**Kick-off: tracked litter-collecting robot with an arm and a bin**

A school robotics club wants a radio-driven robot for competitions and open days. It drives over a paved course, picks up litter, carries it in its own bin and empties the bin at the end. We will build five a year. The club's workshop has plain machines and hand tools, and can order work from outside.

**Driving**
- At least 0.3 m/s on level paving; 15° ramps; a 30 mm door sill.
- Dry use, indoors and out.
- It must stop driving within 1 s of losing its radio signal.

**Collecting**
- Pick up pieces up to 45 mm across and 50 g, from the floor 100 mm ahead of the robot's body, and put them in the bin without help.
- The bin holds 1 litre and 200 g. When the robot is parked and switched off, a full bin must stay where it is.
- Empty the bin into a tray with sides 80 mm high, standing behind the robot.

**Size and mass**
- Ready to drive, it goes into a crate 750 mm long, 350 mm wide and 350 mm high inside.
- No more than 3.5 kg, so that a younger pupil can lift it onto a table.

**Power**
- One 7.4 V battery, enough for a 15-minute round.
- Charged overnight inside the robot from the club's 12 V adapters, which have a 5.5 x 2.1 mm plug.

**Upkeep and cost**
- Pupils repair it, so motors and electronics must be replaceable with ordinary hand tools.
- Parts and outside work should stay below 1,500 euros per robot.

Processes and suppliers are open. Show me the load cases and the layout first, and say plainly where a target is in danger.

# The design

Positions are x forward from the rear axle, y from the centre plane and z up from the floor. Masses of groups are estimates.

**1. What the course demands**

I size for 4.25 kg: about 4.0 kg of robot, 200 g in the bin and 50 g in the jaws.
- Ramp: 4.25 × 9.81 × sin 15° = 11 N of pull.
- Sill: the front wheel's axle is 37 mm up, only 7 mm above a 30 mm edge. The track would meet that edge almost as a wall.
- Arm: the worst case is full stretch, level, with 50 g.
- Bin: the worst case is lifting 200 g off its rests.

**2. Getting over the sill**

A fixed front wheel with its track clear of the edge needs an axle at least 56.5 mm up. It helps on the way up, but cannot push the nose up or catch it coming down. I choose two powered flippers with 100 mm between wheel centres, at a cost of about 0.55 kg with their drives. The mass limit overrules this choice in section 9.

Lowered 30°, a flipper reaches 37 − 50 − 26.5 = −39.5 mm, so it can raise the front. Its servo works through 25 and 43 teeth and holds 0.88 × 43/25 × 1.1 = 1.7 N m. That is 17 N at each tip, or 33 N together, against 21 N for half the robot's weight.

The main front wheel and the flipper's rear wheel share one axle, so the flipper's track needs no motor. At servo stall the tooth load and tip load bend this axle to about 216 MPa at its inner cross hole. It is C45 steel, which yields at 340 MPa or more; fatigue at the hole, as the axle turns under load, isn't shown and must be worked out if the flippers stay.

**3. Track drive in a 52 mm deep hull**

Each side has a 25 W brushed motor and spur gears: 42/12 × 48/12 × 52/12 = 60.7:1. Two stages would need wheels of about 93 teeth, 56 mm across at module 0.6, which is more than the hull's inside height. Three stages fit. The motors lie across the hull, end to end, so no bevel gears are needed.

At 1,000°/s the track runs at 17.5 × 0.02325 = 0.41 m/s. The rated 0.6 N m gives 26 N a side, well above the ramp's need. At the 1 N m peak the last teeth carry 1/0.0156 = 64 N, so that pair is steel. The earlier stages use brass and acetal.

Seven sprung road wheels a side spread the weight on uneven slabs. At 28.5 mm spacing, 44 mm wheels must overlap, so they stand in two rows. Travel is 14 × sin 12° = 2.9 mm.

**4. An arm that serves both the floor and the bin**

The links are 92 mm and 64 mm, with about 160 mm from wrist to fingertips. Turned rearward, the arm puts its fingers about 150 mm behind the rear axle, over the middle of the bin.

The shoulder needs (0.06 × 46 + 0.11 × 110 + 0.32 × 208 + 0.05 × 316) × 9.81/1000 = 0.95 N m, in kg and mm. Its servo holds 1.1 N m. That margin is thin, so I don't lengthen the arm. The elbow uses the same servo; wrist and jaws use a 1.1 N m peak type in the same case. One case size means one set of mounting holes for all of them.

A 50 x 65 x 7 mm ball bearing carries the turntable. Its hub stands 0.8 mm clear of the servo horn and is driven by four screw heads, so tilting loads stay off the servo. The control box turns with the arm and so stays out of its way.

The jaws open to 54 mm between sponge pads. Two meshing sectors move both fingers, and parallel links keep them square.

**5. A bin that stays put without power**

A fixed bin with a trapdoor would rest its load on a latch and have to close on paper scraps. A tipping bin needs neither.
- Two links lift the bin, and a second servo tips it 160° rearward.
- The lift needs at most (0.34 + 0.2) × 9.81 × 0.163 = 0.86 N m; its servo holds 1.1 N m.
- When carried, the links lie on wedges and the bin on two rests, so neither servo bears load.
- At full tip the rear wall is a chute that slopes 70° down to the rim. The floor falls 22° toward the front, so the litter's weight lies ahead of the tipping axis and holds the bin on its rests.

Mass and cost decide the bin's material. In 1.5 mm card its panels weigh about 90 g; in 1 mm aluminium they would weigh about 240 g. Card is also cheap to replace, but it must stay dry.

**6. Forming five robots a year**

Moulds cannot pay back at this volume.

| Family | Process | What it asks of the shape |
|---|---|---|
| Hull, nose, wheels, swing arms, box | PA12 powder printing | moderate walls; important bores reamed or drilled |
| Brackets, deck, bars, jaws | aluminium sheet (the wrist bracket in steel), laser cut, some bent | 2 mm inside radius on 2 mm brackets; clinch nuts where a spanner won't reach |
| Gearbox plates | 1.5 mm steel, laser cut, some bent | shaft seats reamed |
| Shafts, bushes, gears | turned; gears hobbed | round forms, few set-ups |
| Bin | card, laser cut, folded, glued | simple folds, glued strips on the seams |

Tracks, servos, motors, ball bearings, converters, charger and battery are bought.

**7. Feeding ten servos and two motors**

With every drive at its peak the pack gives 2 × 11 + 2 × 5 = 32 A, and 35 A when nearly flat. I use a 3 Ah, 40 A pack. Two 6 V converters feed five servos each, and each branch has a fuse. The main switch carries only the gate current of the transistors that cut the drives.

The leads to the turntable hang in loops behind the box and have slack for its 270° range. Ties inside the ports take any pull. Service loops let the deck lift 100 mm with everything plugged in.

**8. Order of assembly**

1. Build the nose with its servos and axles; screw it to the hull.
2. Fit swing arms, gearboxes, springs, rails and road wheels.
3. Slide on each main track with its two toothed wheels. Draw the gearbox back to tension it, then clamp.
4. Fit the flippers and their tracks; tension these at the tip axles.
5. Fit boards, charger, converters and battery.
6. Build turntable and lift drive on the deck; plug in and close.
7. Build the arm from the shoulder out, then the control box.
8. Fit links, cross member and bin.

For service, the fuses and battery plug lie under a hatch. The pack has its own lid below.

**9. Check against the brief**

- Speed: met by calculation, 0.41 m/s.
- 15° ramp: pull met, 52 N against 11 N; grip and balance to be tested.
- 30 mm sill: to be tested.
- Radio loss: set to stop after 0.5 s; to be tested.
- Litter: 54 mm opening met. Floor reach met, counted from the hull's nose: √(197² + 171²) = 261 mm from the shoulder, of 316 mm at full stretch; 100 mm ahead of the level flippers' tips is out of reach until fixed wheels replace them. 50 g is met by calculation, with 0.95 of 1.1 N m used at the shoulder. The fingers reach over the bin's middle; dropping litter into it is to be tested.
- Bin: met, about 1.5 litres below the front lip. 200 g is within both bin servos' rated torque: the lift uses 0.86 of 1.1 N m, and tipping under (0.09 + 0.2) × 9.81 × 0.106 = 0.30 of 0.6 N m, with panels and litter all taken at the floor's farthest corner.
- Parked bin: met, it lies on solid rests.
- Tray: met if it is pushed under the bin, up to the tracks; the rim stays 95 mm up, or about 160 mm with the links lifted 25°.
- Crate: met, about 649 x 294 x 305 mm with the flippers level. The tipping servo sets the width on the left.
- Mass: **missed**, about 4.0 kg against 3.5 kg. Flippers, sprung wheels and ten metal-gear servos are the price of the functions. To meet the limit, fixed front wheels with axles at least 56.5 mm up must replace the flippers, and the nose, now only 18.5 mm off the floor, must be cut back inside the tracks' outline. That leaves an estimated 4.0 − 0.55 = 3.45 kg, with 50 g for the arm's rest and all errors; the robot must then be weighed, and the sill and the balance against the bin without that weight in front tested.
- 7.4 V: met. 15 minutes: to be tested; 3 Ah allows an average of 12 A.
- Charging: socket met; 3 Ah at 1 A takes a little over three hours.
- Hand-tool repair: met for servos and boards, which are screwed in, and for the radio receiver, which hook-and-loop tape holds; glued on, it would miss the need. The track motors' pinions are pressed on, so a bare spare would miss it too. We therefore supply spare motors with pinion and leads fitted, and with these it is met.
- Cost: not costed, so the 1,500 euros are not shown to be kept; parts and outside work must be priced before release. The card bin, the common servo case and the absence of moulds serve it.
- Arm when switched off: **missed**. The arm has no brakes and sags when switched off. It could pinch a pupil's fingers, so it needs a rest, like the bin's, on which it is laid before switching off. Still to be worked out are a pose in which shoulder, elbow and wrist all lie supported, and a rest that clears the new nose and keeps within the 50 g.

Trade-offs, and one hazard that I don't accept:
- The hull has open vents and drains, so the robot is for dry use only.
- A raised flipper plate passes its pinion's teeth by only 1.3 mm. A finger can be caught there; this hazard stays open until the flippers are replaced.
- The front road wheels use an estimated 2 mm of their 2.9 mm travel when the arm reaches out.

The model that follows still has the flippers and the low nose, and no rest for the arm. Please don't release it for building until the flippers are replaced, the arm has its rest, and parts and outside work are priced.

design.py (build123d, millimetres) builds the pieces and their assembly, and ends with product, the parts list, where each made piece names the folder of its shop programs. Its other words: bodies: what moves as one, the first standing still; joins: how the copies of a body hold; joints: a tree, each at 0 in the pose drawn; stops: copies that meet at the end of a range; loops: pins that close a linkage; couples: gears, screws, belts and cables; rolls: how it runs on the floor; springs: their two ends; cables: drawn only; order: each copy with the way it comes from, and how far; show: about six seconds of the product at work; along: threaded on before the wire is fixed; carries: the load of its use; yearly: how many are made in a year; spec: the ratings, loads, sizes and flows of such a product; drives: what moves each axis; tools: tool points with their payload. Part 1 of 4:

FILE: design.py
"""Litter-collecting tracked robot: tank chassis with two flippers, six-servo arm on a turntable, tipping bin.

x runs forward from the rear axle, z up from the floor; the robot's right side is -y.
Sizes named *_Y are distances from the centre plane and hold for both sides.
"""
import math

from build123d import *


def polar(radius, angle, centre=(0, 0)):
    return centre[0] + radius * math.cos(math.radians(angle)), centre[1] + radius * math.sin(math.radians(angle))


def ring_of(radius, count, start=0, centre=(0, 0)):
    return [polar(radius, start + 360 * k / count, centre) for k in range(count)]


def heading(a, b):
    return math.degrees(math.atan2(b[1] - a[1], b[0] - a[0]))


# ---- Stock and fasteners
SHEET, BEND_R = 2, 2  # aluminium brackets
M3, M3_CLOSE, M3_FREE, M4, M4_CLOSE = 3, 3.2, 3.4, 4, 4.3
CLINCH_D, SUNK_HEAD = 4.2, 6.7  # hole for an M3 self-clinching nut or standoff; head of an M3 countersunk screw
PILOT = {2.2: 1.8, 2.9: 2.3, 3.5: 2.8}  # holes for thread-forming screws in nylon
BOSS_D, WIDE_WASHER_T = 7, 0.8
INSERT_D, INSERT_L = {M3: 4, M4: 5}, 6  # brass heat-set inserts
PRESS, RUN = 0.04, 0.05  # a pressed shaft is this much over its hole, a running one this much under
GLUE_GAP = 0.2  # round a bush or dowel that is glued into nylon
LEAD_IN = 0.3

# ---- Standard servo: heights from the case's bottom, output at the origin, case along +x
SERVO_L, SERVO_W, SERVO_H, SERVO_MID = 40.5, 20, 38, 10
TAB_L, TAB_LOW, TAB_TOP = 54, 27, 29.5
TAB_HOLES = [(SERVO_MID + x, y) for x in (-24.5, 24.5) for y in (-5, 5)]  # 49 x 10 pattern
SPLINE_D, SPLINE_TOP = 5.9, 44  # 25-tooth output
HORN_D, HORN_T, HORN_FACE, HORN_R = 20, 2.5, 45.5, 7  # disc horn, 4 x M3 on a 14 circle
HORN_HOLES = ring_of(HORN_R, 4)
SERVO_WINDOW = (SERVO_L + 0.7, SERVO_W + 0.6)
NUT_PLATE_T = 6

# ---- Tracks and wheels
WHEEL_R, TYRE_T, DISC_W, TWIN = 22, 2.5, 4, 16
TRACK_W, BAND, CLEAT, TRACK_EDGE, NOTCH_W, NOTCH_DEEP = 30, 3, 1.5, 2, 3.5, 3.8
TEETH, TOOTH_R, TOOTH_W, WINDOWS = 22, 25.5, 3, 11
PITCH_R = WHEEL_R + 1.25  # the track's cords
TRACK_Y, FLIPPER_TRACK_Y = 83, 124
SPROCKET_W, HUB_RECESS = TRACK_W - 0.4, 2.5
ROAD_Z = WHEEL_R + BAND + CLEAT
ROAD_X = [60 + 28.5 * k for k in range(7)]
ROW_Y, ROW_STEP = 70, 6  # inner face of the inner row, and step to the outer row
REAR, FRONT, UPPER = (0, 54.5), (303, 37), (239, 56.5)
TAKE_UP, TIP_TAKE_UP = 2.5, 2  # each gearbox and each tip axle slides so far either way, to tension its track
MAIN_LOOP = [FRONT, UPPER, REAR, (ROAD_X[0], ROAD_Z), (ROAD_X[-1], ROAD_Z)]
PIN_D, END_PLAY = 5, 0.2
WHEEL_PIN_L, WHEEL_PIN_HEAD, WHEEL_BORE, POST_BOSS_D = 16, (8, 3), 5.1, 9  # each plain wheel turns on a shoulder screw

# ---- Hull
HULL_Y, WALL, HULL_LOW, HULL_TOP = 61, 2, 18.5, 73
HULL_REAR, HULL_FRONT = -21, 252
FLOOR = HULL_LOW + WALL
DECK_TOP, DECK_FRONT = HULL_TOP + SHEET, 274
DECK_SCREWS = [(x, s * y) for x, y in ((-16, 20), (100, 56), (247, 56)) for s in (-1, 1)]
SWING_L, SWING_R, SWING_T, SWING_TRAVEL = 14, 4.5, 7.4, 12  # swing arms
SWING_Y, UPPER_POST_Y, PIVOTS = HULL_Y + END_PLAY, ROW_Y + ROW_STEP - END_PLAY, [(x - SWING_L, ROAD_Z) for x in ROAD_X]
PIVOT_L, ARM_PIN_HEAD, CLIP = 13, (7, 1), (4, 9, 0.7)  # an arm's bearing in the hull; DIN 6799 E-clip: groove, outside, thickness
SPIGOT_D, SPIGOT_L, SPRING_D, SPRING_WIRE, SPRING_Y = 3.4, 1.5, 5.2, 0.5, 64.5
RAIL_LOW, RAIL_H, RAIL_T, RAIL_SINK = 44, 8, 6.5, 3
RAIL_SCREWS = (47, 134, 193, 224)  # the foremost holds the rail down at the front wheel's bump stop, behind the upper wheel
SPRING_L, SPRING_FREE, SPRING_COILS = RAIL_LOW - ROAD_Z - SWING_R, 14, 5
FRONT_SPRINGS, FRONT_SPRING_WIRE, FRONT_SPRING_FREE, FRONT_SPRING_COILS = 2, 0.6, 14.4, 6  # the arm's weight lies on the front two wheels a side
REAR_SPRING_WIRE, REAR_SPRING_FREE, REAR_SPRING_COILS = 0.7, 13.9, 5  # the track's pull lifts the last wheel, and the bin hangs behind it
BATTERY, BAY, BAY_X, PAD_T, LID_T = (92, 36, 19), (105, 37, 21), 188, 2, 1.2  # the pack and its bay
BATTERY_X, XT60, XT60_PITCH, XT60_HOLE = BAY_X + 6, (15.6, 8.2, 24.5), 7.2, 4.5  # a mated XT60 pair, upright
LID_SCREWS = [(BAY_X + s * 57.5, -s * 15) for s in (-1, 1)]
BOARD_T, BOARD_R, BOARD_HOLE, DRIVE_Z, SHELF_Z = 1.6, 2, 2.7, 28, 35  # boards and their places
DRIVE_BOARD, SERVO_BOARD, CONTROL_BOARD, BOARD_EDGE = (46, 88), (33, 62), (36, 56), 3.5
DRIVE_AT, HULL_SERVO_AT, CONVERTER_AT, ARM_CONVERTER_AT, ARM_CONVERTER_Z = (103.5, 0), (178, 37.5), (174, -37.5), (12, 0), 38
DRIVE_PLUGS = {"battery": (4, 0), "switch": (-19, -5), "charge": (-19, 5), "hull converter": (10.5, -11), "arm converter": (10.5, 11), "logic": (19.3, 0), "right": (12.5, -33), "left": (-11.5, 33)}
SERVO_PLUGS = {"power": (-3, -26.5), "bus in": (-3, 27), "bus out": (-12.8, 16.5), "address": (-7, -7.8), **{k: (6.7, 7.5 * k - 11) for k in range(5)}}
CONTROL_PLUGS = {"logic": (14.6, -7), "receiver": (14.6, 12), "bus": (-13, -13), "usb": (2.2, 5.8)}
CONVERTER, CONVERTER_EAR = (50, 26, 14), 30
CHARGE_AT, JACK_D = (0, 62), 8  # 5.5 x 2.1 charging socket in the rear wall
CHARGER, CHARGER_AT, CHARGER_Z, CHARGER_HOLE_R = (44, 18, 6), (28, 0), 27, 19  # the charger between socket and pack
VENTS, DRAINS = [(s * y, 53) for s in (-1, 1) for y in (10, 14, 26, 30)], [(28, 0), (128, 35), (128, -35), (240, 35), (240, -35)]
NOSE_SCREWS = [(s * 40, z) for s in (-1, 1) for z in (32, 68.5)]
NOSE_PORT = (54, 14)  # height and diameter of the cable way into the nose

# ---- Track gearbox, 61 : 1
MODULE, PINION_Z, FIRST_Z, SECOND_Z, OUTPUT_Z, SHIFT, BACKLASH = 0.6, 12, 42, 48, 52, 0.3, 0.06
TRAIN_SLOPE = -14
SECOND = polar(MODULE * (PINION_Z + OUTPUT_Z) / 2, TRAIN_SLOPE, REAR)
FIRST = polar(MODULE * (PINION_Z + SECOND_Z) / 2, TRAIN_SLOPE, SECOND)
MOTOR = polar(MODULE * (PINION_Z + FIRST_Z) / 2, TRAIN_SLOPE, FIRST)
PLATE_T, GEAR_ROOM, GEAR_W = 1.5, 12, 4.5
OUTER_Y = HULL_Y - WALL - PLATE_T
INNER_Y = OUTER_Y - GEAR_ROOM
SPACERS, SPACER_D, SPACER_SEAT = [(49, 62), (27, 29.5), (70, 53)], 6, 2.97
GEAR_AXLE_D, GEAR_AXLE_SEAT = 3, 2
FOOT_X, FOOT_Y = (37, 52, 67), 33
TENSIONER, TENSION_TAB = (36.5, 62), (-13, 31, 10)  # (y, z) of the screw that draws a gearbox back; its tab: rear face, inner end, height
CLUSTER_L, CLUSTER_SEAT, CLUSTER_SEAT_D = 11.6, 5.5, 5.5
MOTOR_D, MOTOR_L, MOTOR_SHAFT, MOTOR_SHAFT_L, MOTOR_HOLES = 28, 38, 2.3, 13.6, ring_of(8.5, 2, 90)  # 380 motor, with a knurled shaft end
SHAFT_D, BUSH_D, BUSH_L, BUSH_FLANGE = 6, 8, 10, (10, 0.8)
DRIVE_PIN, DRIVE_PIN_HOLE, DRIVE_PIN_SEAT = (2, 16), 2.03, 3  # the cross pin that drives a toothed wheel, its hole in the shaft, its depth in the hub

# ---- Nose and flippers
NOSE_TIP, NOSE_RIDGE, NOSE_SLOPE, NOSE_L, NOSE_T = 330, (275, 77.5), -9, 57, 1.2
NOSE_PROFILE = [(HULL_FRONT, HULL_LOW), (308, HULL_LOW, 4), (NOSE_TIP, 40, 4), (NOSE_TIP, NOSE_RIDGE[1] + (NOSE_TIP - NOSE_RIDGE[0]) * math.tan(math.radians(NOSE_SLOPE))),
                NOSE_RIDGE, (NOSE_RIDGE[0], HULL_TOP), (HULL_FRONT, HULL_TOP)]
NOSE_PLATE_SCREWS = [(42, s * 25.5) for s in (-1, 1)]
CHEEK_T = 3
CHEEK_Y = HULL_Y - CHEEK_T
CHEEK_SCREWS = [(257.5, 24), (257.5, 68), (324.5, 63), (303, 23.5)]
CHEEK_DOWELS, DOWEL_D, CHEEK_DOWEL_L = [(280, 23.5), (324.5, 50)], 3, 10
FLIPPER_L, FLIPPER_ANGLE, FLIPPER_R = 100, 10, 18.5
FLIPPER_LOOP = [(0, 0), (FLIPPER_L, 0)]
SWING_MODULE, SWING_PINION_Z, SWING_GEAR_Z, SWING_GEAR_W, SWING_GEAR_Y, SWING_BACKLASH = 1, 25, 43, 5.5, 99, 0.1
PINION = polar(SWING_MODULE * (SWING_PINION_Z + SWING_GEAR_Z) / 2, 150, FRONT)
FLIPPER_Y = SWING_GEAR_Y + SWING_GEAR_W
GEAR_SCREWS, BLOCK_SCREWS = ring_of(12, 3), ring_of(5.5, 2)
GEAR_HOLES, GEAR_HOLE_D = ring_of(12, 3, 60), 10
NOSE_SERVO_Y, RIB_T = 1.5, 7
AXLE_D, AXLE_BUSH_D, HOUSING_D, HOUSING_SCREWS, HEX_AF = 8, 11, 12, ring_of(9.5, 3), 6
COUPLING_D, COUPLING_T, CAP_HEAD = 29, 3, (5.5, 3)  # cross-slot coupling between servo and pinion shaft; the screw heads that drive it
PINION_Y, PINION_W, PINION_FACE = 98.7, 6.5, 4.5  # the raised flipper's plate passes the teeth by 1.3, and all end floats add up to 0.8

# ---- Turntable
TABLE = (185, 0)
DISC_D, DISC_Z, RING_D, RING_Z = 150, 97, 132, 83
SLEW = (50, 65, 7)  # 6810 bearing
SLEW_Z, CAP_D, CAP_LIP, CLAMP_T = RING_Z + SHEET, 82, 1.5, 2.5
STANDOFFS, CAP_SCREWS, CLAMP_SCREWS, DISC_SCREWS = ring_of(60, 4, 45), ring_of(37, 4), ring_of(19, 4), ring_of(19, 4, 45)
TABLE_SERVO_Z = HULL_TOP - TAB_TOP
TRUNK_GROMMET, BIN_GROMMET, SWITCH_GROMMET, GROMMET_D, GROMMET_BORE = (89, 44), (62, 14), (93.5, -43.5), 16, 8.4
HATCH_AT, HATCH, HATCH_COVER = (102.5, 0), (27, 48), (32, 66, 1.2)  # over the fuses and the battery's plug
HATCH_SCREWS = [(HATCH_AT[0], s * 28.5) for s in (-1, 1)]
GROMMETS = [TRUNK_GROMMET, BIN_GROMMET, SWITCH_GROMMET]

# ---- Arm
SHOULDER, UPPER_ARM, FOREARM, HAND_ANGLE, ROLL_ANGLE = (233, 171), 92, 64, -58, -10
ELBOW = (SHOULDER[0], SHOULDER[1] + UPPER_ARM)
WRIST = (ELBOW[0] + FOREARM, ELBOW[1])
CRADLE_L, CRADLE_GAP = 57, 3
CRADLE_WALL = SERVO_W / 2 + CRADLE_GAP + SHEET  # servo axis to the cradle's mounting face
CRADLE_MID = (TAB_LOW - CRADLE_GAP - SHEET) / 2
SQUARE = [(x, y) for x in (-6, 6) for y in (-6, 6)]  # every bracket joins its neighbour by this pattern
CRADLE_SEAT = -3.5
WRIST_GAP, ROLL_HORN = 1, 35  # play beside the two wrist servos; wrist axis to the roll servo's horn
ROLL_OFFSET = SERVO_W + 2 * WRIST_GAP + SHEET
FORK_Y, FORK_R, FOREARM_WEB = 26, 12, 21
SEAT_Y = FORK_Y - HORN_FACE + CRADLE_MID  # toward the horn side
PIVOT, PIVOT_FLANGE, PIVOT_SEAT, SHIM = (3, 8, 4), (9.5, 0.9), 8.03, (6, 0.5)  # F693 flanged bearing
TIE_Z = 228
RISER_H, PEDESTAL_X, PEDESTAL_W, POST_D = 6, (219, 278), 32, 6
PEDESTAL_Z = DISC_Z + SHEET + RISER_H
POST_L = SHOULDER[1] - CRADLE_WALL - PEDESTAL_Z - 2 * SHEET
POSTS = [(SHOULDER[0] + CRADLE_SEAT + x, -SEAT_Y + y) for x, y in SQUARE]
RECEIVER, RECEIVER_X = (26, 30, 17), 254
HOOK_TAPE = (20, 25, 3)  # both halves of the hook-and-loop tape that holds the receiver

# ---- Claw: x along the fingers from the roll servo's horn, z across the layers
CLAW_TOP, JAW_T, CRANK, JAW_POSE, JAW_SHUT, JAW_OPEN = 12, 3, 34, 18, 6, 66
SECTOR_MODULE, SECTOR_Z = 2, 16
SECTOR_AT, LINK_AT = (43, SECTOR_MODULE * SECTOR_Z / 2), (73, 6)
CLAW_SERVO_Z = CLAW_TOP - SHEET - TAB_TOP
SECTOR_LOW = CLAW_SERVO_Z + HORN_FACE
FINGER_R, FINGER_TIP, JAW_PIN_D, JAW_FLANGE, WASHER_T = 4.5, 19, 5, 0.5, 0.5
PAD_D, PAD_BORE, PAD_L, PAD_START = 11, 4, 14, 6  # a sponge sleeve on each finger's tip gives way round hard litter
JAW_BUSH_L = JAW_FLANGE + JAW_T + 2 * END_PLAY  # sheet that comes 8 % thick still turns freely
TOP_FINGER, SECTOR_BUSH_Z = CLAW_TOP + JAW_FLANGE + JAW_BUSH_L, SECTOR_LOW - END_PLAY - JAW_FLANGE
SHORT_SPACER_L = SECTOR_BUSH_Z - TOP_FINGER - SHEET
LONG_SPACER_L = SHORT_SPACER_L + WASHER_T + JAW_BUSH_L
FINGER_LAYERS = [TOP_FINGER - k * (LONG_SPACER_L + SHEET) for k in (2, 1, 0)]
FLANGE_HOLES = ring_of(HORN_R, 4, 45)

# ---- White control box, on the turntable
BOX_NEAR, BOX_FAR, BOX_LOW, BOX_SEAM, BOX_TOP, BOX_WALL = -72, -34, 103, 197, 277, 1.6
BOX_REAR, BOX_FRONT = (131, 119), (171, 168)  # at the bottom and at the top
BOX_SCREWS = [(151, 112), (148, 190), (147, 203), (161, 270.5)]
BOX_SERVO_AT, CONTROL_AT, BOX_BOARD_Y = (150, 149), (145.5, 237), -41
BOX_FEET, BOX_FOOT_TOP = [(180, -43), (180, -58), (152, -28)], 107
BOX_RIB_X, BOX_RIB = (143.5, 160.5), (3, 11, 150)  # thickness, depth at the foot, height at which they end
GUARD, GUARD_T, GUARD_HOLE = [(152, 208), (126, 208), (123, 196), (112, 197), (99, 187), (108, 168), (127, 169), (131, 185), (152, 185)], 1.2, (112, 182)
BOX_PORTS, BOX_PORT_Y = {"loop": (268, 4), "logic": (205, 4), "trunk": (189, 5.5), "arm": (186, 8)}, -56  # cable notches: height, diameter of the bundle

# ---- Bin: the links lift it, and it tips rearward between the round ends of the two bars
BIN_AXIS, BIN_LEAN, LINK_R, LINK_Y, LIFT, DUMP = (14, 89), 34, 12, 55, 55, 160
BIN_REAR, BIN_FRONT, BIN_TOP, BIN_Y, CARD, TAPE, TAPE_W = -217, -80, 225, 105, 1.5, 0.5, 14
BIN_HEEL, BIN_TOE, BIN_LIP, FLAP = 158, 103, 188, [(-19, 203), (-23, BIN_TOP)]
BIN_SLOPE = heading((BIN_REAR, BIN_HEEL), (BIN_FRONT, BIN_TOE))
SIDE_HOLES, REAR_HOLE, CORNER_LAP, SIDE_STRIP = [(-95, 212), (-86, 150)], (-210, 186), (54, 33), ((-153, 215), 95, 16)
SEAM_L = {"floor": 132, "front": 22, "rear": 35, "toe": 180}
CROSS_Z, CROSS_X, EAR_X, EAR_Y = 186, (-53, -25), -62, 126  # the tipping bin's toe passes behind the cross member, between its ears
CROSS_SCREWS = [(x, 45) for x in (-47.5, -36)]
BAR_SCREWS = [(x, EAR_Y - 5) for x in (-56, -43)]
BAR_X, BAR_H, BAR_TOP = (-174, -34), 27, CROSS_Z
TIP_AXIS = (BAR_X[0] + BAR_H / 2, BAR_TOP - BAR_H / 2)
BIN_HUB_R, BIN_HUB_T, REST_H, REST_SCREWS = 13, 4, 10, [(30.5, 0), (43.5, 0)]  # hubs and rests lie between bin and bars; places count from the tipping axis
BIN_SCREWS = [polar(9.5, 225), (20, 9), (42, 9)]
BAR_Y, TIP_SERVO_Y = BIN_Y + BIN_HUB_T + SHIM[1] + 1, BIN_Y + BIN_HUB_T + HORN_FACE
MOUNT_T = 4  # foot of the tipping servo's mount, on the left bar
WEDGE_REACH, WEDGE_HEEL, WEDGE_Y = (12, 22), -20, (48, 58.5)  # each link rests on a wedge, so far along its rear edge
DRUM, DRUM_R, DRUM_FEET, DRUM_LUG = (25, 80), 35, [(-8.5, 33), (57.5, 33)], (36, 33)
DRUM_RIB = [(48, 83), (27, 102)]
BIN_SERVO_Y, LINK_PIVOT_Y = LINK_Y - HORN_FACE, LINK_Y - SHIM[1] - 1
COVER_Z, COVER_T = 113, 1
BAR_LEAD_CLIP, LINK_LEAD_CLIPS, LEAD_EYE = (-90, TIP_AXIS[1]), (85, 42), 2.2  # the tipping servo's lead runs outside the left bar and link
SWITCH_AT, SWITCH_BOX = (75, -26), (20, 28, 28)
SWITCH_SCREWS = [(SWITCH_AT[0], SWITCH_AT[1] + y) for y in (-17, 17)]


# ---- Sketches that several pieces share

def outline(*corners):
    """A closed outline through corners (x, y), or (x, y, radius) where it is rounded."""
    runs = []
    for before, here, after in zip(corners[-1:] + corners[:-1], corners, corners[1:] + corners[:1]):
        p, radius = Vector(here[:2]), here[2] if len(here) > 2 else 0
        u, v = (Vector(before[:2]) - p).normalized(), (Vector(after[:2]) - p).normalized()
        half = math.radians(u.get_angle(v)) / 2
        back = radius / math.tan(half)
        runs.append([p + u * back, p + (u + v).normalized() * (radius / math.sin(half) - radius), p + v * back] if radius else [p])
    return joined(runs)


def joined(runs):
    """A face from single points and three-point arcs, with straight lines between them."""
    edges = []
    for run, following in zip(runs, runs[1:] + runs[:1]):
        if len(run) == 3:
            edges.append(Edge.make_three_point_arc(*run))
        if (Vector(run[-1]) - Vector(following[0])).length > 1e-6:
            edges.append(Edge.make_line(run[-1], following[0]))
    face = Face(Wire(edges))
    return face if face.normal_at().Z > 0 else -face


def bent(path, thickness=SHEET, radius=BEND_R):
    """The section of a bent sheet: one face runs along path, the metal lies to its left."""
    ways = [heading(a, b) for a, b in zip(path, path[1:])]
    right, left = [], []
    for point, a, b in zip(path, ways[:1] + ways, ways + ways[-1:]):
        turn = (b - a + 180) % 360 - 180
        radii = (0, 0) if a == b else (radius + thickness, radius) if turn > 0 else (radius, radius + thickness)
        right.append((*point, radii[0]))
        left.append((*polar(thickness / math.cos(math.radians(turn / 2)), a + 90 + turn / 2, point), radii[1]))
    return outline(*right, *left[::-1])


def tooth(module, teeth, angle, shift=0, backlash=BACKLASH):
    """One involute tooth, 20 degrees, about the given angle: root, flank, flank, root."""
    pitch = module * teeth / 2
    base, root, tip = pitch * math.cos(math.radians(20)), pitch + module * (shift - 1.25), pitch + module * (shift + 1)
    roll = lambda r: math.sqrt(max(r * r / base ** 2 - 1, 0))
    involute = lambda r: roll(r) - math.atan(roll(r))
    thick = module * (math.pi / 2 + 2 * shift * math.tan(math.radians(20))) - backlash
    half = lambda r: math.degrees(thick / 2 / pitch + involute(pitch) - involute(r))
    start = max(base, root)
    flank = [start, 0.6 * start + 0.4 * tip, tip]
    return [[polar(root, angle - half(root))], [polar(r, angle - half(r)) for r in flank],
            [polar(r, angle + half(r)) for r in flank[::-1]], [polar(root, angle + half(root))]]


def gear(module, teeth, shift=0, backlash=BACKLASH):
    return joined([run for k in range(teeth) for run in tooth(module, teeth, 360 * k / teeth, shift, backlash)])


def loop_turns(centres):
    """For each wheel of a track: its centre, and the directions from it in which the track runs on and off."""
    normals = [heading(a, b) - 90 for a, b in zip(centres, centres[1:] + centres[:1])]
    return [(c, on, on + (off - on) % 360) for c, on, off in zip(centres, normals[-1:] + normals[:-1], normals)]


def loop(centres, radius):
    return joined([[polar(radius, a, c) for a in (on, (on + off) / 2, off)] for c, on, off in loop_turns(centres)])


def stations(centres, start, step=0.0):
    """The notches of a track (step 0.5: its cleats) as (point on the pitch line, outward direction), from direction start on the first wheel."""
    legs = []
    for (c, on, off), following in zip(loop_turns(centres), centres[1:] + centres[:1]):
        legs += [(PITCH_R * math.radians(off - on), c, on, off, c), (math.dist(c, following), c, off, off, following)]
    length = sum(leg[0] for leg in legs)
    count, found = round(length * TEETH / (2 * math.pi * PITCH_R)), []
    for k in range(count):
        run = (PITCH_R * math.radians((start - legs[0][2]) % 360) + (k + step) * length / count) % length
        for span, a, on, off, b in legs:
            if run <= span:
                part = run / span
                way = on + (off - on) * part
                found.append((polar(PITCH_R, way, (a[0] + (b[0] - a[0]) * part, a[1] + (b[1] - a[1]) * part)), way))
                break
            run -= span
    return found


def board_holes(size):
    return [(x * (size[0] / 2 - BOARD_EDGE), y * (size[1] / 2 - BOARD_EDGE)) for x in (-1, 1) for y in (-1, 1)]


def moved(points, by):
    return [(x + by[0], y + by[1]) for x, y in points]


def upright(y):
    """The side plane (x, z) at y; extrusions from it run toward -y."""
    return Plane.XZ.offset(-y)


def level(z):
    return Plane.XY.offset(z)


def rounds(plane, points, diameter):
    with BuildSketch() as sketch:
        with Locations(*points):
            Circle(diameter / 2)
    return plane * sketch.sketch


def slots(plane, points, diameter, travel):
    """Slots along x, in which a pin may move by travel either way."""
    return [plane * loop([(x - travel, y), (x + travel, y)], diameter / 2) for x, y in points]


def pad(plane, centre, width, height, radius=0):
    corners = [(centre[0] + x * width / 2, centre[1] + y * height / 2, radius) for x, y in ((-1, -1), (1, -1), (1, 1), (-1, 1))]
    return plane * outline(*corners)


def half_section(profile):
    """The half section (radius, z) of a round piece, to be revolved about Z."""
    return Plane.XZ * outline(*profile)


def stepped(start, *steps, ends=(LEAD_IN, LEAD_IN)):
    """The outside (radius, z) of a turned piece: from z = start through steps (diameter, z of its end), both ends chamfered."""
    points, z = [], start
    for diameter, end in steps:
        points += [(diameter / 2, z), (diameter / 2, end)]
        z = end
    first, last = points[0][0], points[-1][0]
    head = [(first - ends[0], start), (first, start + ends[0])] if ends[0] else points[:1]
    tail = [(last, z - ends[1]), (last - ends[1], z)] if ends[1] else points[-1:]
    return head + points[1:-1] + tail


def turned(outside, bore=0, lead=0):
    """The half section of a round piece, with a through bore whose mouths are chamfered by lead."""
    low, high, r = outside[0][1], outside[-1][1], bore / 2
    return half_section([(r + lead, low), *outside, (r + lead, high), *([(r, high - lead), (r, low + lead)] if lead else [])])


def reamed(bore, length):
    """The room of a bore from z = 0, chamfered at both mouths."""
    return turned([(bore / 2 + LEAD_IN, 0), (bore / 2, LEAD_IN), (bore / 2, length - LEAD_IN), (bore / 2 + LEAD_IN, length)])


CUT = Mode.SUBTRACT


# ---- Hull

def make_hull_tub():
    profile = lambda t, top: outline((HULL_REAR + t, top), (HULL_REAR + t, 42 + 0.6 * t, 8 - t), (22 + 0.25 * t, HULL_LOW + t, 8 - t), (HULL_FRONT - t, HULL_LOW + t), (HULL_FRONT - t, top))
    bay_l, bay_w, bay_h = BAY
    rail_screws = [(x, RAIL_LOW + RAIL_H / 2) for x in RAIL_SCREWS]
    posts = [(moved(board_holes(DRIVE_BOARD), DRIVE_AT), FLOOR, DRIVE_Z), (moved(board_holes(SERVO_BOARD[::-1]), HULL_SERVO_AT), FLOOR, SHELF_Z),
             (ring_of(CONVERTER_EAR, 2, 0, CONVERTER_AT), FLOOR, SHELF_Z), (ring_of(CONVERTER_EAR, 2, 90, ARM_CONVERTER_AT), 24, ARM_CONVERTER_Z),
             (ring_of(CHARGER_HOLE_R, 2, 90, CHARGER_AT), FLOOR, CHARGER_Z)]
    with BuildPart() as tub:
        extrude(Plane.XZ * profile(0, HULL_TOP), HULL_Y, both=True)
        extrude(Plane.XZ * profile(WALL, HULL_TOP + 1), HULL_Y - WALL, both=True, mode=CUT)
        # Battery bay, open below, with a window for the pack's lead and plug
        extrude(pad(level(HULL_LOW), (BAY_X, 0), bay_l + 2 * WALL, bay_w + 2 * WALL, 3), bay_h + WALL)
        extrude(rounds(level(HULL_LOW), LID_SCREWS, BOSS_D + 1), INSERT_L + 3)
        extrude(pad(level(HULL_LOW), (BAY_X, 0), bay_l, bay_w, 1), bay_h, mode=CUT)
        extrude([pad(level(HULL_LOW + bay_h), (BATTERY_X - BATTERY[0] / 2 - 1.5, s * (bay_w / 2 - 3)), WALL, 6) for s in (-1, 1)], PAD_T - BATTERY[2])  # stop the battery
        extrude(pad(level(HULL_LOW + bay_h + WALL), (BAY_X - bay_l / 2 + 2, 0), 12, XT60[0] + 3), -XT60[1] - 6, mode=CUT)
        extrude(rounds(level(HULL_LOW), LID_SCREWS, INSERT_D[M3]), INSERT_L + 1, mode=CUT)
        # Bosses for the deck, the boards, the converters and the charger
        extrude(rounds(level(HULL_TOP), DECK_SCREWS, BOSS_D + 1), -14)
        extrude(rounds(level(HULL_TOP), DECK_SCREWS, PILOT[2.9]), -10, mode=CUT)
        for screws, foot, top in posts:
            extrude(rounds(level(foot), screws, 5.5), top - foot)
            extrude(rounds(level(top), screws, PILOT[2.2]), -6, mode=CUT)
        for s in (-1, 1):
            outer, inner, post, out = upright(s * HULL_Y), upright(s * (HULL_Y - WALL)), upright(s * UPPER_POST_Y), (0, s, 0)
            # Ledge on which the swing arms stop, their bearings, the upper wheel's post, the rail's bosses
            extrude(pad(outer, ((ROAD_X[0] + ROAD_X[-1]) / 2, HULL_LOW + WALL / 2), ROAD_X[-1] - ROAD_X[0] + 12, WALL), RAIL_T, out)
            extrude([inner * outline((x - PIN_D, FLOOR), (x + PIN_D, FLOOR), (x + PIN_D, z + PIN_D, 4), (x - PIN_D, z + PIN_D, 4)) for x, z in PIVOTS], WALL - PIVOT_L, out)
            extrude(rounds(outer, [UPPER], POST_BOSS_D), UPPER_POST_Y - HULL_Y, out)
            extrude(rounds(inner, rail_screws[1:], BOSS_D), -4.5, out)
            extrude(rounds(outer, PIVOTS, PIN_D), -PIVOT_L, out, mode=CUT)
            extrude(rounds(post, [UPPER], INSERT_D[M4]), -INSERT_L - 1.5, out, mode=CUT)
            extrude(rounds(outer, rail_screws[1:], PILOT[2.9]), -10, out, mode=CUT)
            # The gearbox slides on its four screws; its output bush drops into a slot that its outer plate covers
            extrude(slots(outer, rail_screws[:1], M3_FREE, TAKE_UP), -WALL, out, mode=CUT)
            extrude(slots(level(HULL_LOW), [(x, s * FOOT_Y) for x in FOOT_X], M3_FREE, TAKE_UP), WALL, mode=CUT)
            extrude(pad(outer, (REAR[0], REAR[1] + 20 - BUSH_D / 2 - 0.3), BUSH_D + 0.6 + 2 * TAKE_UP, 40, 4), -WALL, out, mode=CUT)
        front, rear = Plane.YZ.offset(HULL_FRONT), Plane.YZ.offset(HULL_REAR)
        extrude(rounds(front, NOSE_SCREWS, M3_FREE), -WALL, mode=CUT)
        extrude(rounds(front, [(0, NOSE_PORT[0])], NOSE_PORT[1]), -WALL, mode=CUT)
        extrude(rounds(rear, [(s * TENSIONER[0], TENSIONER[1]) for s in (-1, 1)], M3_FREE), WALL, mode=CUT)
        extrude(rounds(rear, [CHARGE_AT], JACK_D + 0.3), WALL, mode=CUT)
        extrude([pad(rear, at, 2, 8, 0.5) for at in VENTS], WALL, mode=CUT)
        extrude(rounds(level(HULL_LOW), DRAINS, 3), WALL, mode=CUT)
    return tub.part


def make_battery_lid():
    with BuildPart() as lid:
        extrude(pad(Plane.XY, (BAY_X, 0), BAY[0] + 21, BAY[1] + 4, 5), LID_T)
        extrude(rounds(Plane.XY, LID_SCREWS, M3_FREE), LID_T, mode=CUT)
    return lid.part


def make_battery_pad():
    with BuildPart() as foam:
        extrude(pad(Plane.XY, (0, 0), BATTERY[0] - 6, BATTERY[1] - 10, 3), PAD_T + 1)
    return foam.part


def make_deck():
    both = lambda points: [(x, s * y) for x, y in points for s in (-1, 1)]
    with BuildPart() as deck:
        extrude(outline((HULL_REAR, -HULL_Y, 3), (DECK_FRONT, -HULL_Y, 1), (DECK_FRONT, HULL_Y, 1), (HULL_REAR, HULL_Y, 3)), SHEET)
        extrude(pad(Plane.XY, (TABLE[0] - SERVO_MID, 0), *SERVO_WINDOW, 1), SHEET, mode=CUT)
        extrude(rounds(Plane.XY, [(TABLE[0] - x, y) for x, y in TAB_HOLES], M4_CLOSE), SHEET, mode=CUT)
        extrude(rounds(Plane.XY, moved(STANDOFFS, TABLE) + both(DRUM_FEET) + HATCH_SCREWS, CLINCH_D), SHEET, mode=CUT)
        extrude(rounds(Plane.XY, DECK_SCREWS + SWITCH_SCREWS, M3_FREE), SHEET, mode=CUT)
        extrude(rounds(Plane.XY, GROMMETS, GROMMET_D), SHEET, mode=CUT)
        extrude(pad(Plane.XY, HATCH_AT, *HATCH, 2), SHEET, mode=CUT)
    return deck.part


def make_hatch_cover():
    length, width, thickness = HATCH_COVER
    with BuildPart() as cover:
        extrude(pad(Plane.XY, HATCH_AT, length, width, 4), thickness)
        extrude(rounds(Plane.XY, HATCH_SCREWS, M3_FREE), thickness, mode=CUT)
    return cover.part


def make_switch_box():
    length, width, height = SWITCH_BOX
    ears = moved(SWITCH_SCREWS, (-SWITCH_AT[0], -SWITCH_AT[1]))
    with BuildPart() as box:
        extrude(pad(Plane.XY, (0, 0), length, width, 3), height)
        extrude(rounds(Plane.XY, ears, BOSS_D + 1), 11)
        extrude(pad(Plane.XY, (0, 0), length - 2 * WALL, width - 2 * WALL, 1), height - WALL, mode=CUT)
        extrude(pad(level(height), (0, 0), 12.9, 19.2), -WALL, mode=CUT)  # cut-out of a 21 x 15 rocker switch
        extrude(pad(Plane.YZ, (0, 7), 14, 22, 3), length, mode=CUT)
        extrude(rounds(Plane.XY, ears, PILOT[2.9]), 9.5, mode=CUT)
    return box.part


# ---- Suspension and wheels

def swing_arm(row):
    """Pivot at the origin, wheel along +x, outward along +z; a spring spigot on both edges, so that it fits either side."""
    face = ROW_Y + row * ROW_STEP - END_PLAY - SWING_Y
    with BuildPart() as arm:
        extrude(loop([(0, 0), (SWING_L, 0)], SWING_R), SWING_T)
        extrude(pad(Plane.XY, (SWING_L, 0), 7, 2 * SWING_R), SWING_T)
        extrude(rounds(Plane.XY, [(0, 0)], 2 * PIN_D + 0.6), SWING_T)
        extrude(rounds(level(SWING_T), [(SWING_L, 0)], POST_BOSS_D), face - SWING_T)
        extrude(rounds(Plane.XZ, [(SWING_L, SPRING_Y - SWING_Y)], SPIGOT_D), SWING_R + SPIGOT_L, both=True)
        extrude(rounds(Plane.XY, [(0, 0)], PIN_D), SWING_T, mode=CUT)
        extrude(rounds(level(SWING_T), [(0, 0)], ARM_PIN_HEAD[0] + 0.4), -ARM_PIN_HEAD[1], mode=CUT)
        extrude(rounds(level(face), [(SWING_L, 0)], INSERT_D[M4]), -INSERT_L - 1, mode=CUT)
    return arm.part


def make_inner_swing_arm():
    return swing_arm(0)


def make_outer_swing_arm():
    return swing_arm(1)


# An arm's pin, with z = 0 at the arm's inner face: it turns in the hull, and is knurled where it is pressed into the arm
CLIP_Z = -END_PLAY - PIVOT_L - 0.1
ARM_PIN = stepped(CLIP_Z - CLIP[2] - 1.1, (PIN_D - 0.08, 0.5), (PIN_D + 0.1, SWING_T - ARM_PIN_HEAD[1]), (ARM_PIN_HEAD[0], SWING_T))
CLIP_GROOVE = (CLIP[0], CLIP_Z - CLIP[2] - 0.05, CLIP_Z)


def make_arm_pin():
    root, start, end = CLIP_GROOVE
    with BuildPart() as pin:
        revolve(turned(ARM_PIN), Axis.Z)
        revolve(turned([(PIN_D, start), (PIN_D, end)], root), Axis.Z, mode=CUT)
    return pin.part


def coil(wire):
    with BuildPart() as spring:
        revolve(turned([(SPRING_D / 2, 0), (SPRING_D / 2, SPRING_L)], SPRING_D - 2 * wire), Axis.Z)
    return spring.part


def make_suspension_spring():
    return coil(SPRING_WIRE)


def make_front_spring():
    return coil(FRONT_SPRING_WIRE)


def make_rear_spring():
    return coil(REAR_SPRING_WIRE)


def spring_rail(s):
    """Upper seats of one side's springs; its spigots are the bump stops."""
    bump = ROAD_Z + polar(SWING_L + SPIGOT_D / 2, SWING_TRAVEL)[1] + polar(SWING_R + SPIGOT_L, SWING_TRAVEL)[0]
    start, end, out = RAIL_SCREWS[0] - 5 - TAKE_UP, ROAD_X[-1] + 2.8, (0, s, 0)
    screws, face = [(x, RAIL_LOW + RAIL_H / 2) for x in RAIL_SCREWS], upright(s * (HULL_Y + RAIL_T))
    with BuildPart() as rail:
        extrude(pad(upright(s * HULL_Y), ((start + end) / 2, RAIL_LOW + RAIL_H / 2), end - start, RAIL_H), RAIL_T, out)
        extrude(rounds(level(RAIL_LOW), [(x, s * SPRING_Y) for x in ROAD_X], SPIGOT_D), bump - RAIL_LOW)
        for diameter, depth in ((M3_FREE, RAIL_T), (6.2, RAIL_SINK)):
            extrude(slots(face, screws[:1], diameter, TAKE_UP), -depth, out, mode=CUT)
            extrude(rounds(face, screws[1:], diameter), -depth, out, mode=CUT)
    return rail.part


def make_right_spring_rail():
    return spring_rail(-1)


def make_left_spring_rail():
    return spring_rail(1)


def make_road_wheel():
    """Twin discs, dished on the inside; the track's guide rib runs between them."""
    bore, hub, rim, width, web = WHEEL_BORE / 2, 4.2, WHEEL_R - TYRE_T, TWIN + DISC_W, 1.6
    socket, seat = WHEEL_PIN_HEAD[0] / 2 + 0.25, WHEEL_PIN_L - 2 * END_PLAY
    with BuildPart() as wheel:
        revolve(half_section([(bore + LEAD_IN, 0), (rim, 0), (rim, DISC_W), (rim - web, DISC_W), (rim - web, web), (hub, web, 1), (hub, seat - 2),
                              (socket + web, seat - 0.4), (socket + 3, width - web), (rim - web, width - web - 0.6), (rim - web, TWIN), (rim, TWIN), (rim, width),
                              (rim - 1.2, width), (rim - 1.8, width - 0.6), (socket + 2, width), (socket, width), (socket, seat), (bore, seat), (bore, LEAD_IN)]), Axis.Z)
    return wheel.part


def make_tyre():
    with BuildPart() as tyre:
        revolve(turned([(WHEEL_R, 0), (WHEEL_R, DISC_W)], 2 * (WHEEL_R - TYRE_T)), Axis.Z)
    return tyre.part


def toothed_wheel(bore, driven, recess):
    """Two spoked halves on one hub, outward along +z; their teeth run in the two rows of holes in the track.
    A driven one slides over its shaft's cross pin, which a closed slot then keeps in."""
    step, hub, rim_w = 360 / TEETH, 6.5, 7
    teeth = joined([[polar(r, step * k + math.degrees(side / r))] for k in range(TEETH)
                    for r, side in ((WHEEL_R - 0.5, -1.3), (TOOTH_R, -0.6), (TOOTH_R, 0.6), (WHEEL_R - 0.5, 1.3))])
    windows = [outline((*polar(10, a - 6.5), 0.6), (*polar(17.5, a - 10.5), 1), (*polar(17.5, a + 10.5), 1), (*polar(10, a + 6.5), 0.6))
               for a in (360 * k / WINDOWS for k in range(WINDOWS))]
    with BuildPart() as wheel:
        Cylinder(hub, SPROCKET_W, align=(Align.CENTER, Align.CENTER, Align.MIN))
        for z, way in ((0, 1), (SPROCKET_W, -1)):
            extrude(rounds(level(z), [(0, 0)], 2 * WHEEL_R), way * 2)
            extrude(level(z + way * (TRACK_EDGE + 0.2)) * teeth - rounds(level(z + way * (TRACK_EDGE + 0.2)), [(0, 0)], 2 * WHEEL_R - 3), way * TOOTH_W)
            revolve(half_section([(WHEEL_R - 2, z), (WHEEL_R, z), (WHEEL_R, z + way * rim_w), (WHEEL_R - 2, z + way * rim_w)]), Axis.Z)
        extrude(windows, SPROCKET_W, mode=CUT)
        if recess:
            extrude(rounds(level(SPROCKET_W), [(0, 0)], 10), -recess, mode=CUT)
        if driven:
            pin_d, pin_l = DRIVE_PIN
            extrude(rounds(Plane.XY, [(0, 0)], pin_l + 3.6), 2 * DRIVE_PIN_SEAT)
            extrude(Plane.XZ * loop([(0, -pin_d), (0, DRIVE_PIN_SEAT - RUN)], pin_d / 2 + RUN), pin_l / 2 + END_PLAY, both=True, mode=CUT)
        extrude(rounds(Plane.XY, [(0, 0)], bore), SPROCKET_W, mode=CUT)
    return wheel.part


def make_sprocket():
    return toothed_wheel(SHAFT_D, True, HUB_RECESS)


def make_front_wheel():
    return toothed_wheel(AXLE_D, True, 0)


def make_tip_wheel():
    return toothed_wheel(SHAFT_D + 0.3, False, HUB_RECESS)


def track(centres, start):
    """A rubber track round the wheels at centres: band, guide rib, cleats, and a row of sprocket holes near each edge."""
    place = lambda point, way: Pos(*point) * Rot(0, 0, way)
    crest = WHEEL_R + BAND + CLEAT - PITCH_R
    cleat = outline((1, -1.5), (crest, -1.1), (crest, 1.1), (1, 1.5))
    notch = pad(Plane.XY, (0, 0), BAND + 1, NOTCH_W)
    with BuildPart() as belt:
        extrude(loop(centres, WHEEL_R + BAND), TRACK_W / 2, both=True)
        extrude(loop(centres, WHEEL_R), TRACK_W / 2, both=True, mode=CUT)
        extrude(loop(centres, WHEEL_R + 1) - loop(centres, WHEEL_R - 3), 2, both=True)
        notches = [level(z) * (place(*at) * notch) for at in stations(centres, start) for z in (TRACK_EDGE - TRACK_W / 2, TRACK_W / 2 - TRACK_EDGE - NOTCH_DEEP)]
        extrude(notches, NOTCH_DEEP, mode=CUT)
        extrude([level(-TRACK_W / 2) * (place(*at) * cleat) for at in stations(centres, start, 0.5)], TRACK_W)
    return belt.part


MAIN_START, FLIPPER_START = 0, 180 - FLIPPER_ANGLE  # both tracks have a notch square to the front axle's cross pins


def make_main_track():
    return track(MAIN_LOOP, MAIN_START)


def make_flipper_track():
    return track(FLIPPER_LOOP, FLIPPER_START)


# ---- Track gearbox
# Teeth and axles are greased with lithium EP grease.
# Round pieces point outward along +z; shafts have z = 0 on the robot's centre plane.

SPROCKET_Y = TRACK_Y - SPROCKET_W / 2
SPROCKET_END = SPROCKET_Y + SPROCKET_W - HUB_RECESS
OUTPUT_GEAR_Y = INNER_Y + BUSH_FLANGE[1] + 0.2
GEARBOX_FRONT, GEARBOX_WINDOW = [(77, 58, 6), (52, 68, 6)], [(13, 55, 2), (42, 53, 2), (42, 63, 2), (13, 63, 2)]
MOTOR_PINION_BORE, CLUSTER_BORE = MOTOR_SHAFT - 0.05, GEAR_AXLE_D + 0.03
END_TAP, SPACER_TAP = 9, 7  # depth of the M3 thread in a shaft's end, and in a spacer

BUSH = stepped(-BUSH_FLANGE[1], (BUSH_FLANGE[0], 0), (BUSH_D + PRESS, BUSH_L), ends=(0, LEAD_IN))
GEARBOX_SPACER = stepped(0, (SPACER_D, GEAR_ROOM), (SPACER_SEAT + PRESS, GEAR_ROOM + PLATE_T), ends=(LEAD_IN, 0.2))
GEAR_AXLE_STEPS = [(GEAR_AXLE_SEAT - RUN, 0.1), (GEAR_AXLE_D, GEAR_ROOM), (GEAR_AXLE_SEAT + PRESS / 2, GEAR_ROOM + PLATE_T)]
GEAR_AXLE = stepped(-PLATE_T, *GEAR_AXLE_STEPS, ends=(0.2, 0.2))
OUTPUT_SHAFT = stepped(INNER_Y - BUSH_L + 2, (SHAFT_D - RUN, OUTPUT_GEAR_Y + 0.5), (SHAFT_D + 0.06, OUTER_Y - 2), (SHAFT_D - RUN, SPROCKET_END - 0.2))


def make_gearbox_outer_plate():
    """Lies against the hull's wall; its rear end rises to the deck and shuts the slot there."""
    top = HULL_TOP - 0.3
    with BuildPart() as plate:
        extrude(outline((22, 24.5, 4), (34, 24.5, 3), (38, 33, 3), (77, 33, 4), *GEARBOX_FRONT, (14, 68, 2), (11, top, 1), (-11, top, 1), (-11, 48, 6)), PLATE_T)
        extrude(outline(*GEARBOX_WINDOW), PLATE_T, mode=CUT)
        extrude(rounds(Plane.XY, [(63, 42)], 11), PLATE_T, mode=CUT)
        extrude(rounds(Plane.XY, [REAR], BUSH_D), PLATE_T, mode=CUT)
        extrude(rounds(Plane.XY, SPACERS, SPACER_SEAT), PLATE_T, mode=CUT)
        extrude(rounds(Plane.XY, [FIRST, SECOND], GEAR_AXLE_SEAT), PLATE_T, mode=CUT)
        extrude(rounds(Plane.XY, [(RAIL_SCREWS[0], RAIL_LOW + RAIL_H / 2)], CLINCH_D), PLATE_T, mode=CUT)
        extrude(rounds(Plane.XY, [MOTOR], 5), PLATE_T, mode=CUT)
    return plate.part


def gearbox_frame(s):
    """The inner plate, with the motor's face; a foot and the tensioner's tab are bent toward the centre."""
    start, end, out = FOOT_X[0] - 5, FOOT_X[-1] + 5, (0, s, 0)
    path = [(s * (FOOT_Y - 5), FLOOR), (s * INNER_Y, FLOOR), (s * INNER_Y, HULL_TOP)][::s]
    face, low = upright(s * INNER_Y), FLOOR + 2 * PLATE_T + 1
    (back, tip, height), root = TENSION_TAB, TENSION_TAB[0] + 2 * PLATE_T
    under, over = TENSIONER[1] - height / 2, TENSIONER[1] + height / 2
    tab = [(root + 1, s * INNER_Y), (back, s * INNER_Y), (back, s * tip)][::s]
    with BuildPart() as frame:
        extrude(Plane.YZ.offset(-20) * bent(path, PLATE_T, PLATE_T), 110, (1, 0, 0))
        extrude(Plane.XZ * outline((22, low, 4), (start, low), (start, FLOOR), (end, FLOOR), (end, low), (77, low, 3), *GEARBOX_FRONT, (root + 3, over), (root, over), (root, under), (root + 1.5, under - 1), (root + 1.5, 47, 6)),
                HULL_Y, both=True, mode=Mode.INTERSECT)
        extrude(level(under) * bent(tab, PLATE_T, PLATE_T), height)
        extrude(face * outline(*GEARBOX_WINDOW), -PLATE_T, out, mode=CUT)
        extrude(rounds(face, [(69, 37)], 10), -PLATE_T, out, mode=CUT)
        extrude(rounds(Plane.YZ.offset(back), [(s * TENSIONER[0], TENSIONER[1])], CLINCH_D), PLATE_T, mode=CUT)
        for points, diameter in (([REAR], BUSH_D), ([FIRST, SECOND], GEAR_AXLE_SEAT), (SPACERS, M3_FREE), ([MOTOR], 10.2), (ring_of(8.5, 2, 90 + TRAIN_SLOPE, MOTOR), 2.9)):
            extrude(rounds(face, points, diameter), -PLATE_T, out, mode=CUT)
        extrude(rounds(level(FLOOR), [(x, s * FOOT_Y) for x in FOOT_X], CLINCH_D), PLATE_T, mode=CUT)
    return frame.part


def make_right_gearbox_frame():
    return gearbox_frame(-1)


def make_left_gearbox_frame():
    return gearbox_frame(1)


def make_gearbox_spacer():
    with BuildPart() as spacer:
        revolve(turned(GEARBOX_SPACER), Axis.Z)
        extrude(rounds(Plane.XY, [(0, 0)], M3), SPACER_TAP, mode=CUT)
    return spacer.part


def make_gear_axle():
    """Stands in a reamed seat in each plate; its two shoulders keep it between them."""
    with BuildPart() as axle:
        revolve(turned(GEAR_AXLE), Axis.Z)
    return axle.part


def make_bush():
    with BuildPart() as bush:
        revolve(turned(BUSH, SHAFT_D, 0.2), Axis.Z)
    return bush.part


def make_motor_pinion():
    with BuildPart() as pinion:
        extrude(gear(MODULE, PINION_Z, SHIFT), GEAR_W + 0.5)
        revolve(reamed(MOTOR_PINION_BORE, GEAR_W + 0.5), Axis.Z, mode=CUT)
    return pinion.part


def cluster_pinion():
    with BuildPart() as pinion:
        revolve(turned(stepped(0, (CLUSTER_SEAT_D + 0.1, CLUSTER_SEAT), ends=(LEAD_IN, 0))), Axis.Z)  # knurled
        extrude(level(CLUSTER_SEAT) * gear(MODULE, PINION_Z, SHIFT), CLUSTER_L - CLUSTER_SEAT)
        revolve(reamed(CLUSTER_BORE, CLUSTER_L), Axis.Z, mode=CUT)
    return pinion.part


def make_cluster_pinion():
    return cluster_pinion()


def make_output_pinion():
    """The same in hardened steel, for the last stage, where the teeth carry 38 N."""
    return cluster_pinion()


def cluster_wheel(teeth):
    with BuildPart() as wheel:
        extrude(gear(MODULE, teeth, -SHIFT), GEAR_W)
        revolve(reamed(CLUSTER_SEAT_D, GEAR_W), Axis.Z, mode=CUT)
    return wheel.part


def make_first_wheel():
    return cluster_wheel(FIRST_Z)


def make_second_wheel():
    return cluster_wheel(SECOND_Z)


OUTPUT_GEAR_L, OUTPUT_HUB_D = GEAR_ROOM - 2 * BUSH_FLANGE[1] - 0.4, 8.2
OUTPUT_HOLES, OUTPUT_HOLE_D = ring_of(9, 6), 6.5

def make_output_gear():
    with BuildPart() as wheel:
        extrude(gear(MODULE, OUTPUT_Z, -SHIFT), GEAR_W)
        extrude(rounds(Plane.XY, [(0, 0)], OUTPUT_HUB_D), OUTPUT_GEAR_L)
        revolve(reamed(SHAFT_D, OUTPUT_GEAR_L), Axis.Z, mode=CUT)
        extrude(rounds(Plane.XY, OUTPUT_HOLES, OUTPUT_HOLE_D), GEAR_W, mode=CUT)
    return wheel.part


def pin_holes(*wheels):
    """A shaft's cross holes, along y, for the wheels whose inner faces lie at these distances."""
    return rounds(Plane.XZ, [(0, y + DRIVE_PIN_SEAT) for y in wheels], DRIVE_PIN_HOLE)


def make_output_shaft():
    end = OUTPUT_SHAFT[-1][1]
    with BuildPart() as shaft:
        revolve(turned(OUTPUT_SHAFT), Axis.Z)  # knurled under the gear
        extrude(pin_holes(SPROCKET_Y), SHAFT_D, both=True, mode=CUT)
        extrude(rounds(level(end), [(0, 0)], M3), -END_TAP, mode=CUT)
    return shaft.part


# ---- Nose and flippers

FLIPPER_WHEEL_Y = FLIPPER_TRACK_Y - SPROCKET_W / 2
FLIPPER_WHEEL_END = FLIPPER_WHEEL_Y + SPROCKET_W - HUB_RECESS
RIB_Y = NOSE_SERVO_Y + TAB_LOW
COUPLING_Y = NOSE_SERVO_Y + HORN_FACE + END_PLAY
FLANGE_Y, HOUSING_Y = COUPLING_Y + COUPLING_T + END_PLAY, CHEEK_Y - 2
HORN_PINS, FLANGE_PINS = HORN_HOLES[::2], HORN_HOLES[1::2]
NOSE_PLANE = Plane((NOSE_RIDGE[0], 0, NOSE_RIDGE[1]), x_dir=(1, 0, math.tan(math.radians(NOSE_SLOPE))), z_dir=(-math.tan(math.radians(NOSE_SLOPE)), 0, 1))

FRONT_AXLE = stepped(RIB_Y - BUSH_L + 1, (SHAFT_D - RUN, RIB_Y + 1.2), (AXLE_D - RUN, CHEEK_Y - 3), (AXLE_D + 2, CHEEK_Y - 0.3), (AXLE_D - RUN, SPROCKET_Y + SPROCKET_W + 0.2), (SHAFT_D - RUN, FLIPPER_WHEEL_END - 0.2))
AXLE_BUSH = stepped(CHEEK_Y, (AXLE_BUSH_D + PRESS, HULL_Y), (AXLE_BUSH_D + 3, SPROCKET_Y - 0.3))
PINION_SHAFT = stepped(FLANGE_Y, (HORN_D, FLANGE_Y + COUPLING_T), (AXLE_D + 2, HOUSING_Y - END_PLAY), (AXLE_D - RUN, PINION_Y + PINION_W - 0.2), ends=(LEAD_IN, 0))
PINION_HOUSING = stepped(HOUSING_Y, (HOUSING_D - RUN, HULL_Y), (26, HULL_Y + 2.5), (HOUSING_D - 1, PINION_Y - END_PLAY))
TIP_AXLE = stepped(FLIPPER_Y + 0.2, (SHAFT_D - RUN, FLIPPER_Y + SHEET), (12, FLIPPER_WHEEL_Y - 0.2), (SHAFT_D - RUN, FLIPPER_WHEEL_END + 0.2))
PINION_BOSS = [(9, PINION_FACE), (5, PINION_W)]


def make_nose_block():
    """Carries both flipper servos and the inner bushes of the front axles; the dowelled cheeks close its sides.
    Each servo drops into a slot from above, so that its lead passes no wall."""
    room = outline((HULL_FRONT + WALL, FLOOR), (307, FLOOR, 2), (NOSE_TIP - WALL, 41, 2), (NOSE_TIP - WALL, 90), (HULL_FRONT + WALL, 90))
    rear = Plane.YZ.offset(HULL_FRONT)
    with BuildPart() as block:
        extrude(Plane.XZ * outline(*NOSE_PROFILE), CHEEK_Y, both=True)
        extrude(Plane.XZ * room, RIB_Y - RIB_T, both=True, mode=CUT)
        for s in (-1, 1):
            rib, out = upright(s * RIB_Y), (0, s, 0)
            extrude(rib * room, CHEEK_Y - RIB_Y, out, mode=CUT)
            extrude(rounds(upright(s * CHEEK_Y), CHEEK_SCREWS + CHEEK_DOWELS, BOSS_D + 1), -10, out)
            extrude(rounds(upright(s * CHEEK_Y), CHEEK_DOWELS, DOWEL_D + GLUE_GAP), -10, out, mode=CUT)
            extrude(rounds(upright(s * CHEEK_Y), CHEEK_SCREWS, PILOT[2.9]), -9, out, mode=CUT)
            extrude(pad(rib, (PINION[0] + SERVO_MID, PINION[1] + SERVO_W), SERVO_WINDOW[0], SERVO_WINDOW[1] + 2 * SERVO_W, 0.5), -RIB_T, out, mode=CUT)
            extrude(pad(rib, (275, 32), 32, 14, 5), -RIB_T, out, mode=CUT)
            extrude(rounds(rib, moved(TAB_HOLES, PINION), PILOT[3.5]), -RIB_T, out, mode=CUT)
            extrude(rounds(rib, [FRONT], BUSH_D + GLUE_GAP), -RIB_T, out, mode=CUT)
        extrude(rounds(rear, NOSE_SCREWS, BOSS_D), 11)
        extrude(rounds(rear, NOSE_SCREWS, PILOT[2.9]), 9.5, mode=CUT)
        extrude(rounds(rear, [(0, NOSE_PORT[0])], NOSE_PORT[1]), WALL, mode=CUT)
        extrude(rounds(NOSE_PLANE, NOSE_PLATE_SCREWS, PILOT[2.9]), -10, mode=CUT)
    return block.part


def make_nose_cheek():
    with BuildPart() as cheek:
        extrude(outline(*NOSE_PROFILE), CHEEK_T)
        for points, diameter in (([FRONT], AXLE_BUSH_D), ([PINION], HOUSING_D), (moved(HOUSING_SCREWS, PINION), M3), (CHEEK_SCREWS, M3_FREE), (CHEEK_DOWELS, DOWEL_D + 0.03)):
            extrude(rounds(Plane.XY, points, diameter), CHEEK_T, mode=CUT)
    return cheek.part


def make_nose_plate():
    with BuildPart() as plate:
        extrude(pad(Plane.XY, (NOSE_L / 2, 0), NOSE_L, 2 * HULL_Y, 1), NOSE_T)
        extrude(rounds(Plane.XY, NOSE_PLATE_SCREWS, M3_FREE), NOSE_T, mode=CUT)
    return plate.part


def make_front_axle():
    """Turns the main front wheel and the flipper's rear wheel as one; the flipper swings on it between them."""
    end = FRONT_AXLE[-1][1]
    with BuildPart() as axle:
        revolve(turned(FRONT_AXLE), Axis.Z)
        extrude(pin_holes(SPROCKET_Y, FLIPPER_WHEEL_Y), AXLE_D, both=True, mode=CUT)
        extrude(rounds(level(end), [(0, 0)], M3), -END_TAP, mode=CUT)
    return axle.part


def make_axle_bush():
    with BuildPart() as bush:
        revolve(turned(AXLE_BUSH, AXLE_D, LEAD_IN), Axis.Z)
    return bush.part


def hexagon(across):
    return outline(*ring_of(across / math.sqrt(3), 6))


def make_coupling_disc():
    """An Oldham disc: two screw heads on the horn run in one slot and two on the shaft's flange in the other, so servo and shaft may stand 0.8 off line."""
    with BuildPart() as disc:  # greased
        extrude(rounds(Plane.XY, [(0, 0)], COUPLING_D), COUPLING_T)
        for start in (0, 90):
            extrude(loop(ring_of(HORN_R + 0.8, 2, start), CAP_HEAD[0] / 2 + 0.1), COUPLING_T, mode=CUT)
    return disc.part


def make_pinion_shaft():
    """Its flange takes the coupling's two screws; the hexagon drives the pinion."""
    end = PINION_SHAFT[-1][1]
    with BuildPart() as shaft:
        revolve(turned(PINION_SHAFT), Axis.Z)
        extrude(rounds(level(PINION_Y), [(0, 0)], HORN_D), PINION_W, mode=CUT)
        extrude(level(PINION_Y) * hexagon(HEX_AF - RUN), end - PINION_Y)
        extrude(rounds(level(FLANGE_Y), FLANGE_PINS, M3), COUPLING_T, mode=CUT)
        extrude(rounds(level(end), [(0, 0)], M3), -END_TAP, mode=CUT)
    return shaft.part


def make_pinion_housing():
    with BuildPart() as housing:
        revolve(turned(PINION_HOUSING, AXLE_D, LEAD_IN), Axis.Z)
        extrude(rounds(level(HULL_Y), HOUSING_SCREWS, M3_FREE), 3, mode=CUT)
    return housing.part


def make_flipper_pinion():
    with BuildPart() as pinion:
        extrude(gear(SWING_MODULE, SWING_PINION_Z, backlash=SWING_BACKLASH), PINION_FACE)
        revolve(turned(PINION_BOSS), Axis.Z)
        extrude(hexagon(HEX_AF), PINION_W, mode=CUT)
    return pinion.part


def make_flipper_gear():
    with BuildPart() as wheel:
        extrude(gear(SWING_MODULE, SWING_GEAR_Z, backlash=SWING_BACKLASH), SWING_GEAR_W)
        revolve(reamed(BUSH_D, SWING_GEAR_W), Axis.Z, mode=CUT)
        extrude(rounds(Plane.XY, GEAR_SCREWS, M3), SWING_GEAR_W, mode=CUT)
        extrude(rounds(Plane.XY, GEAR_HOLES, GEAR_HOLE_D), SWING_GEAR_W, mode=CUT)
    return wheel.part


def make_flipper_plate():
    with BuildPart() as plate:
        extrude(loop(FLIPPER_LOOP, FLIPPER_R), SHEET)
        extrude(rounds(Plane.XY, [(0, 0)], BUSH_D + 0.3), SHEET, mode=CUT)
        extrude(slots(Plane.XY, [(FLIPPER_L, 0)], SHAFT_D + 0.2, TIP_TAKE_UP), SHEET, mode=CUT)  # tensions the track
        extrude(rounds(Plane.XY, GEAR_SCREWS + moved(BLOCK_SCREWS, (FLIPPER_L / 2, 0)), M3_FREE), SHEET, mode=CUT)
    return plate.part


BLOCK_H = FLIPPER_TRACK_Y - TRACK_Y + UPPER_POST_Y - FLIPPER_Y - SHEET
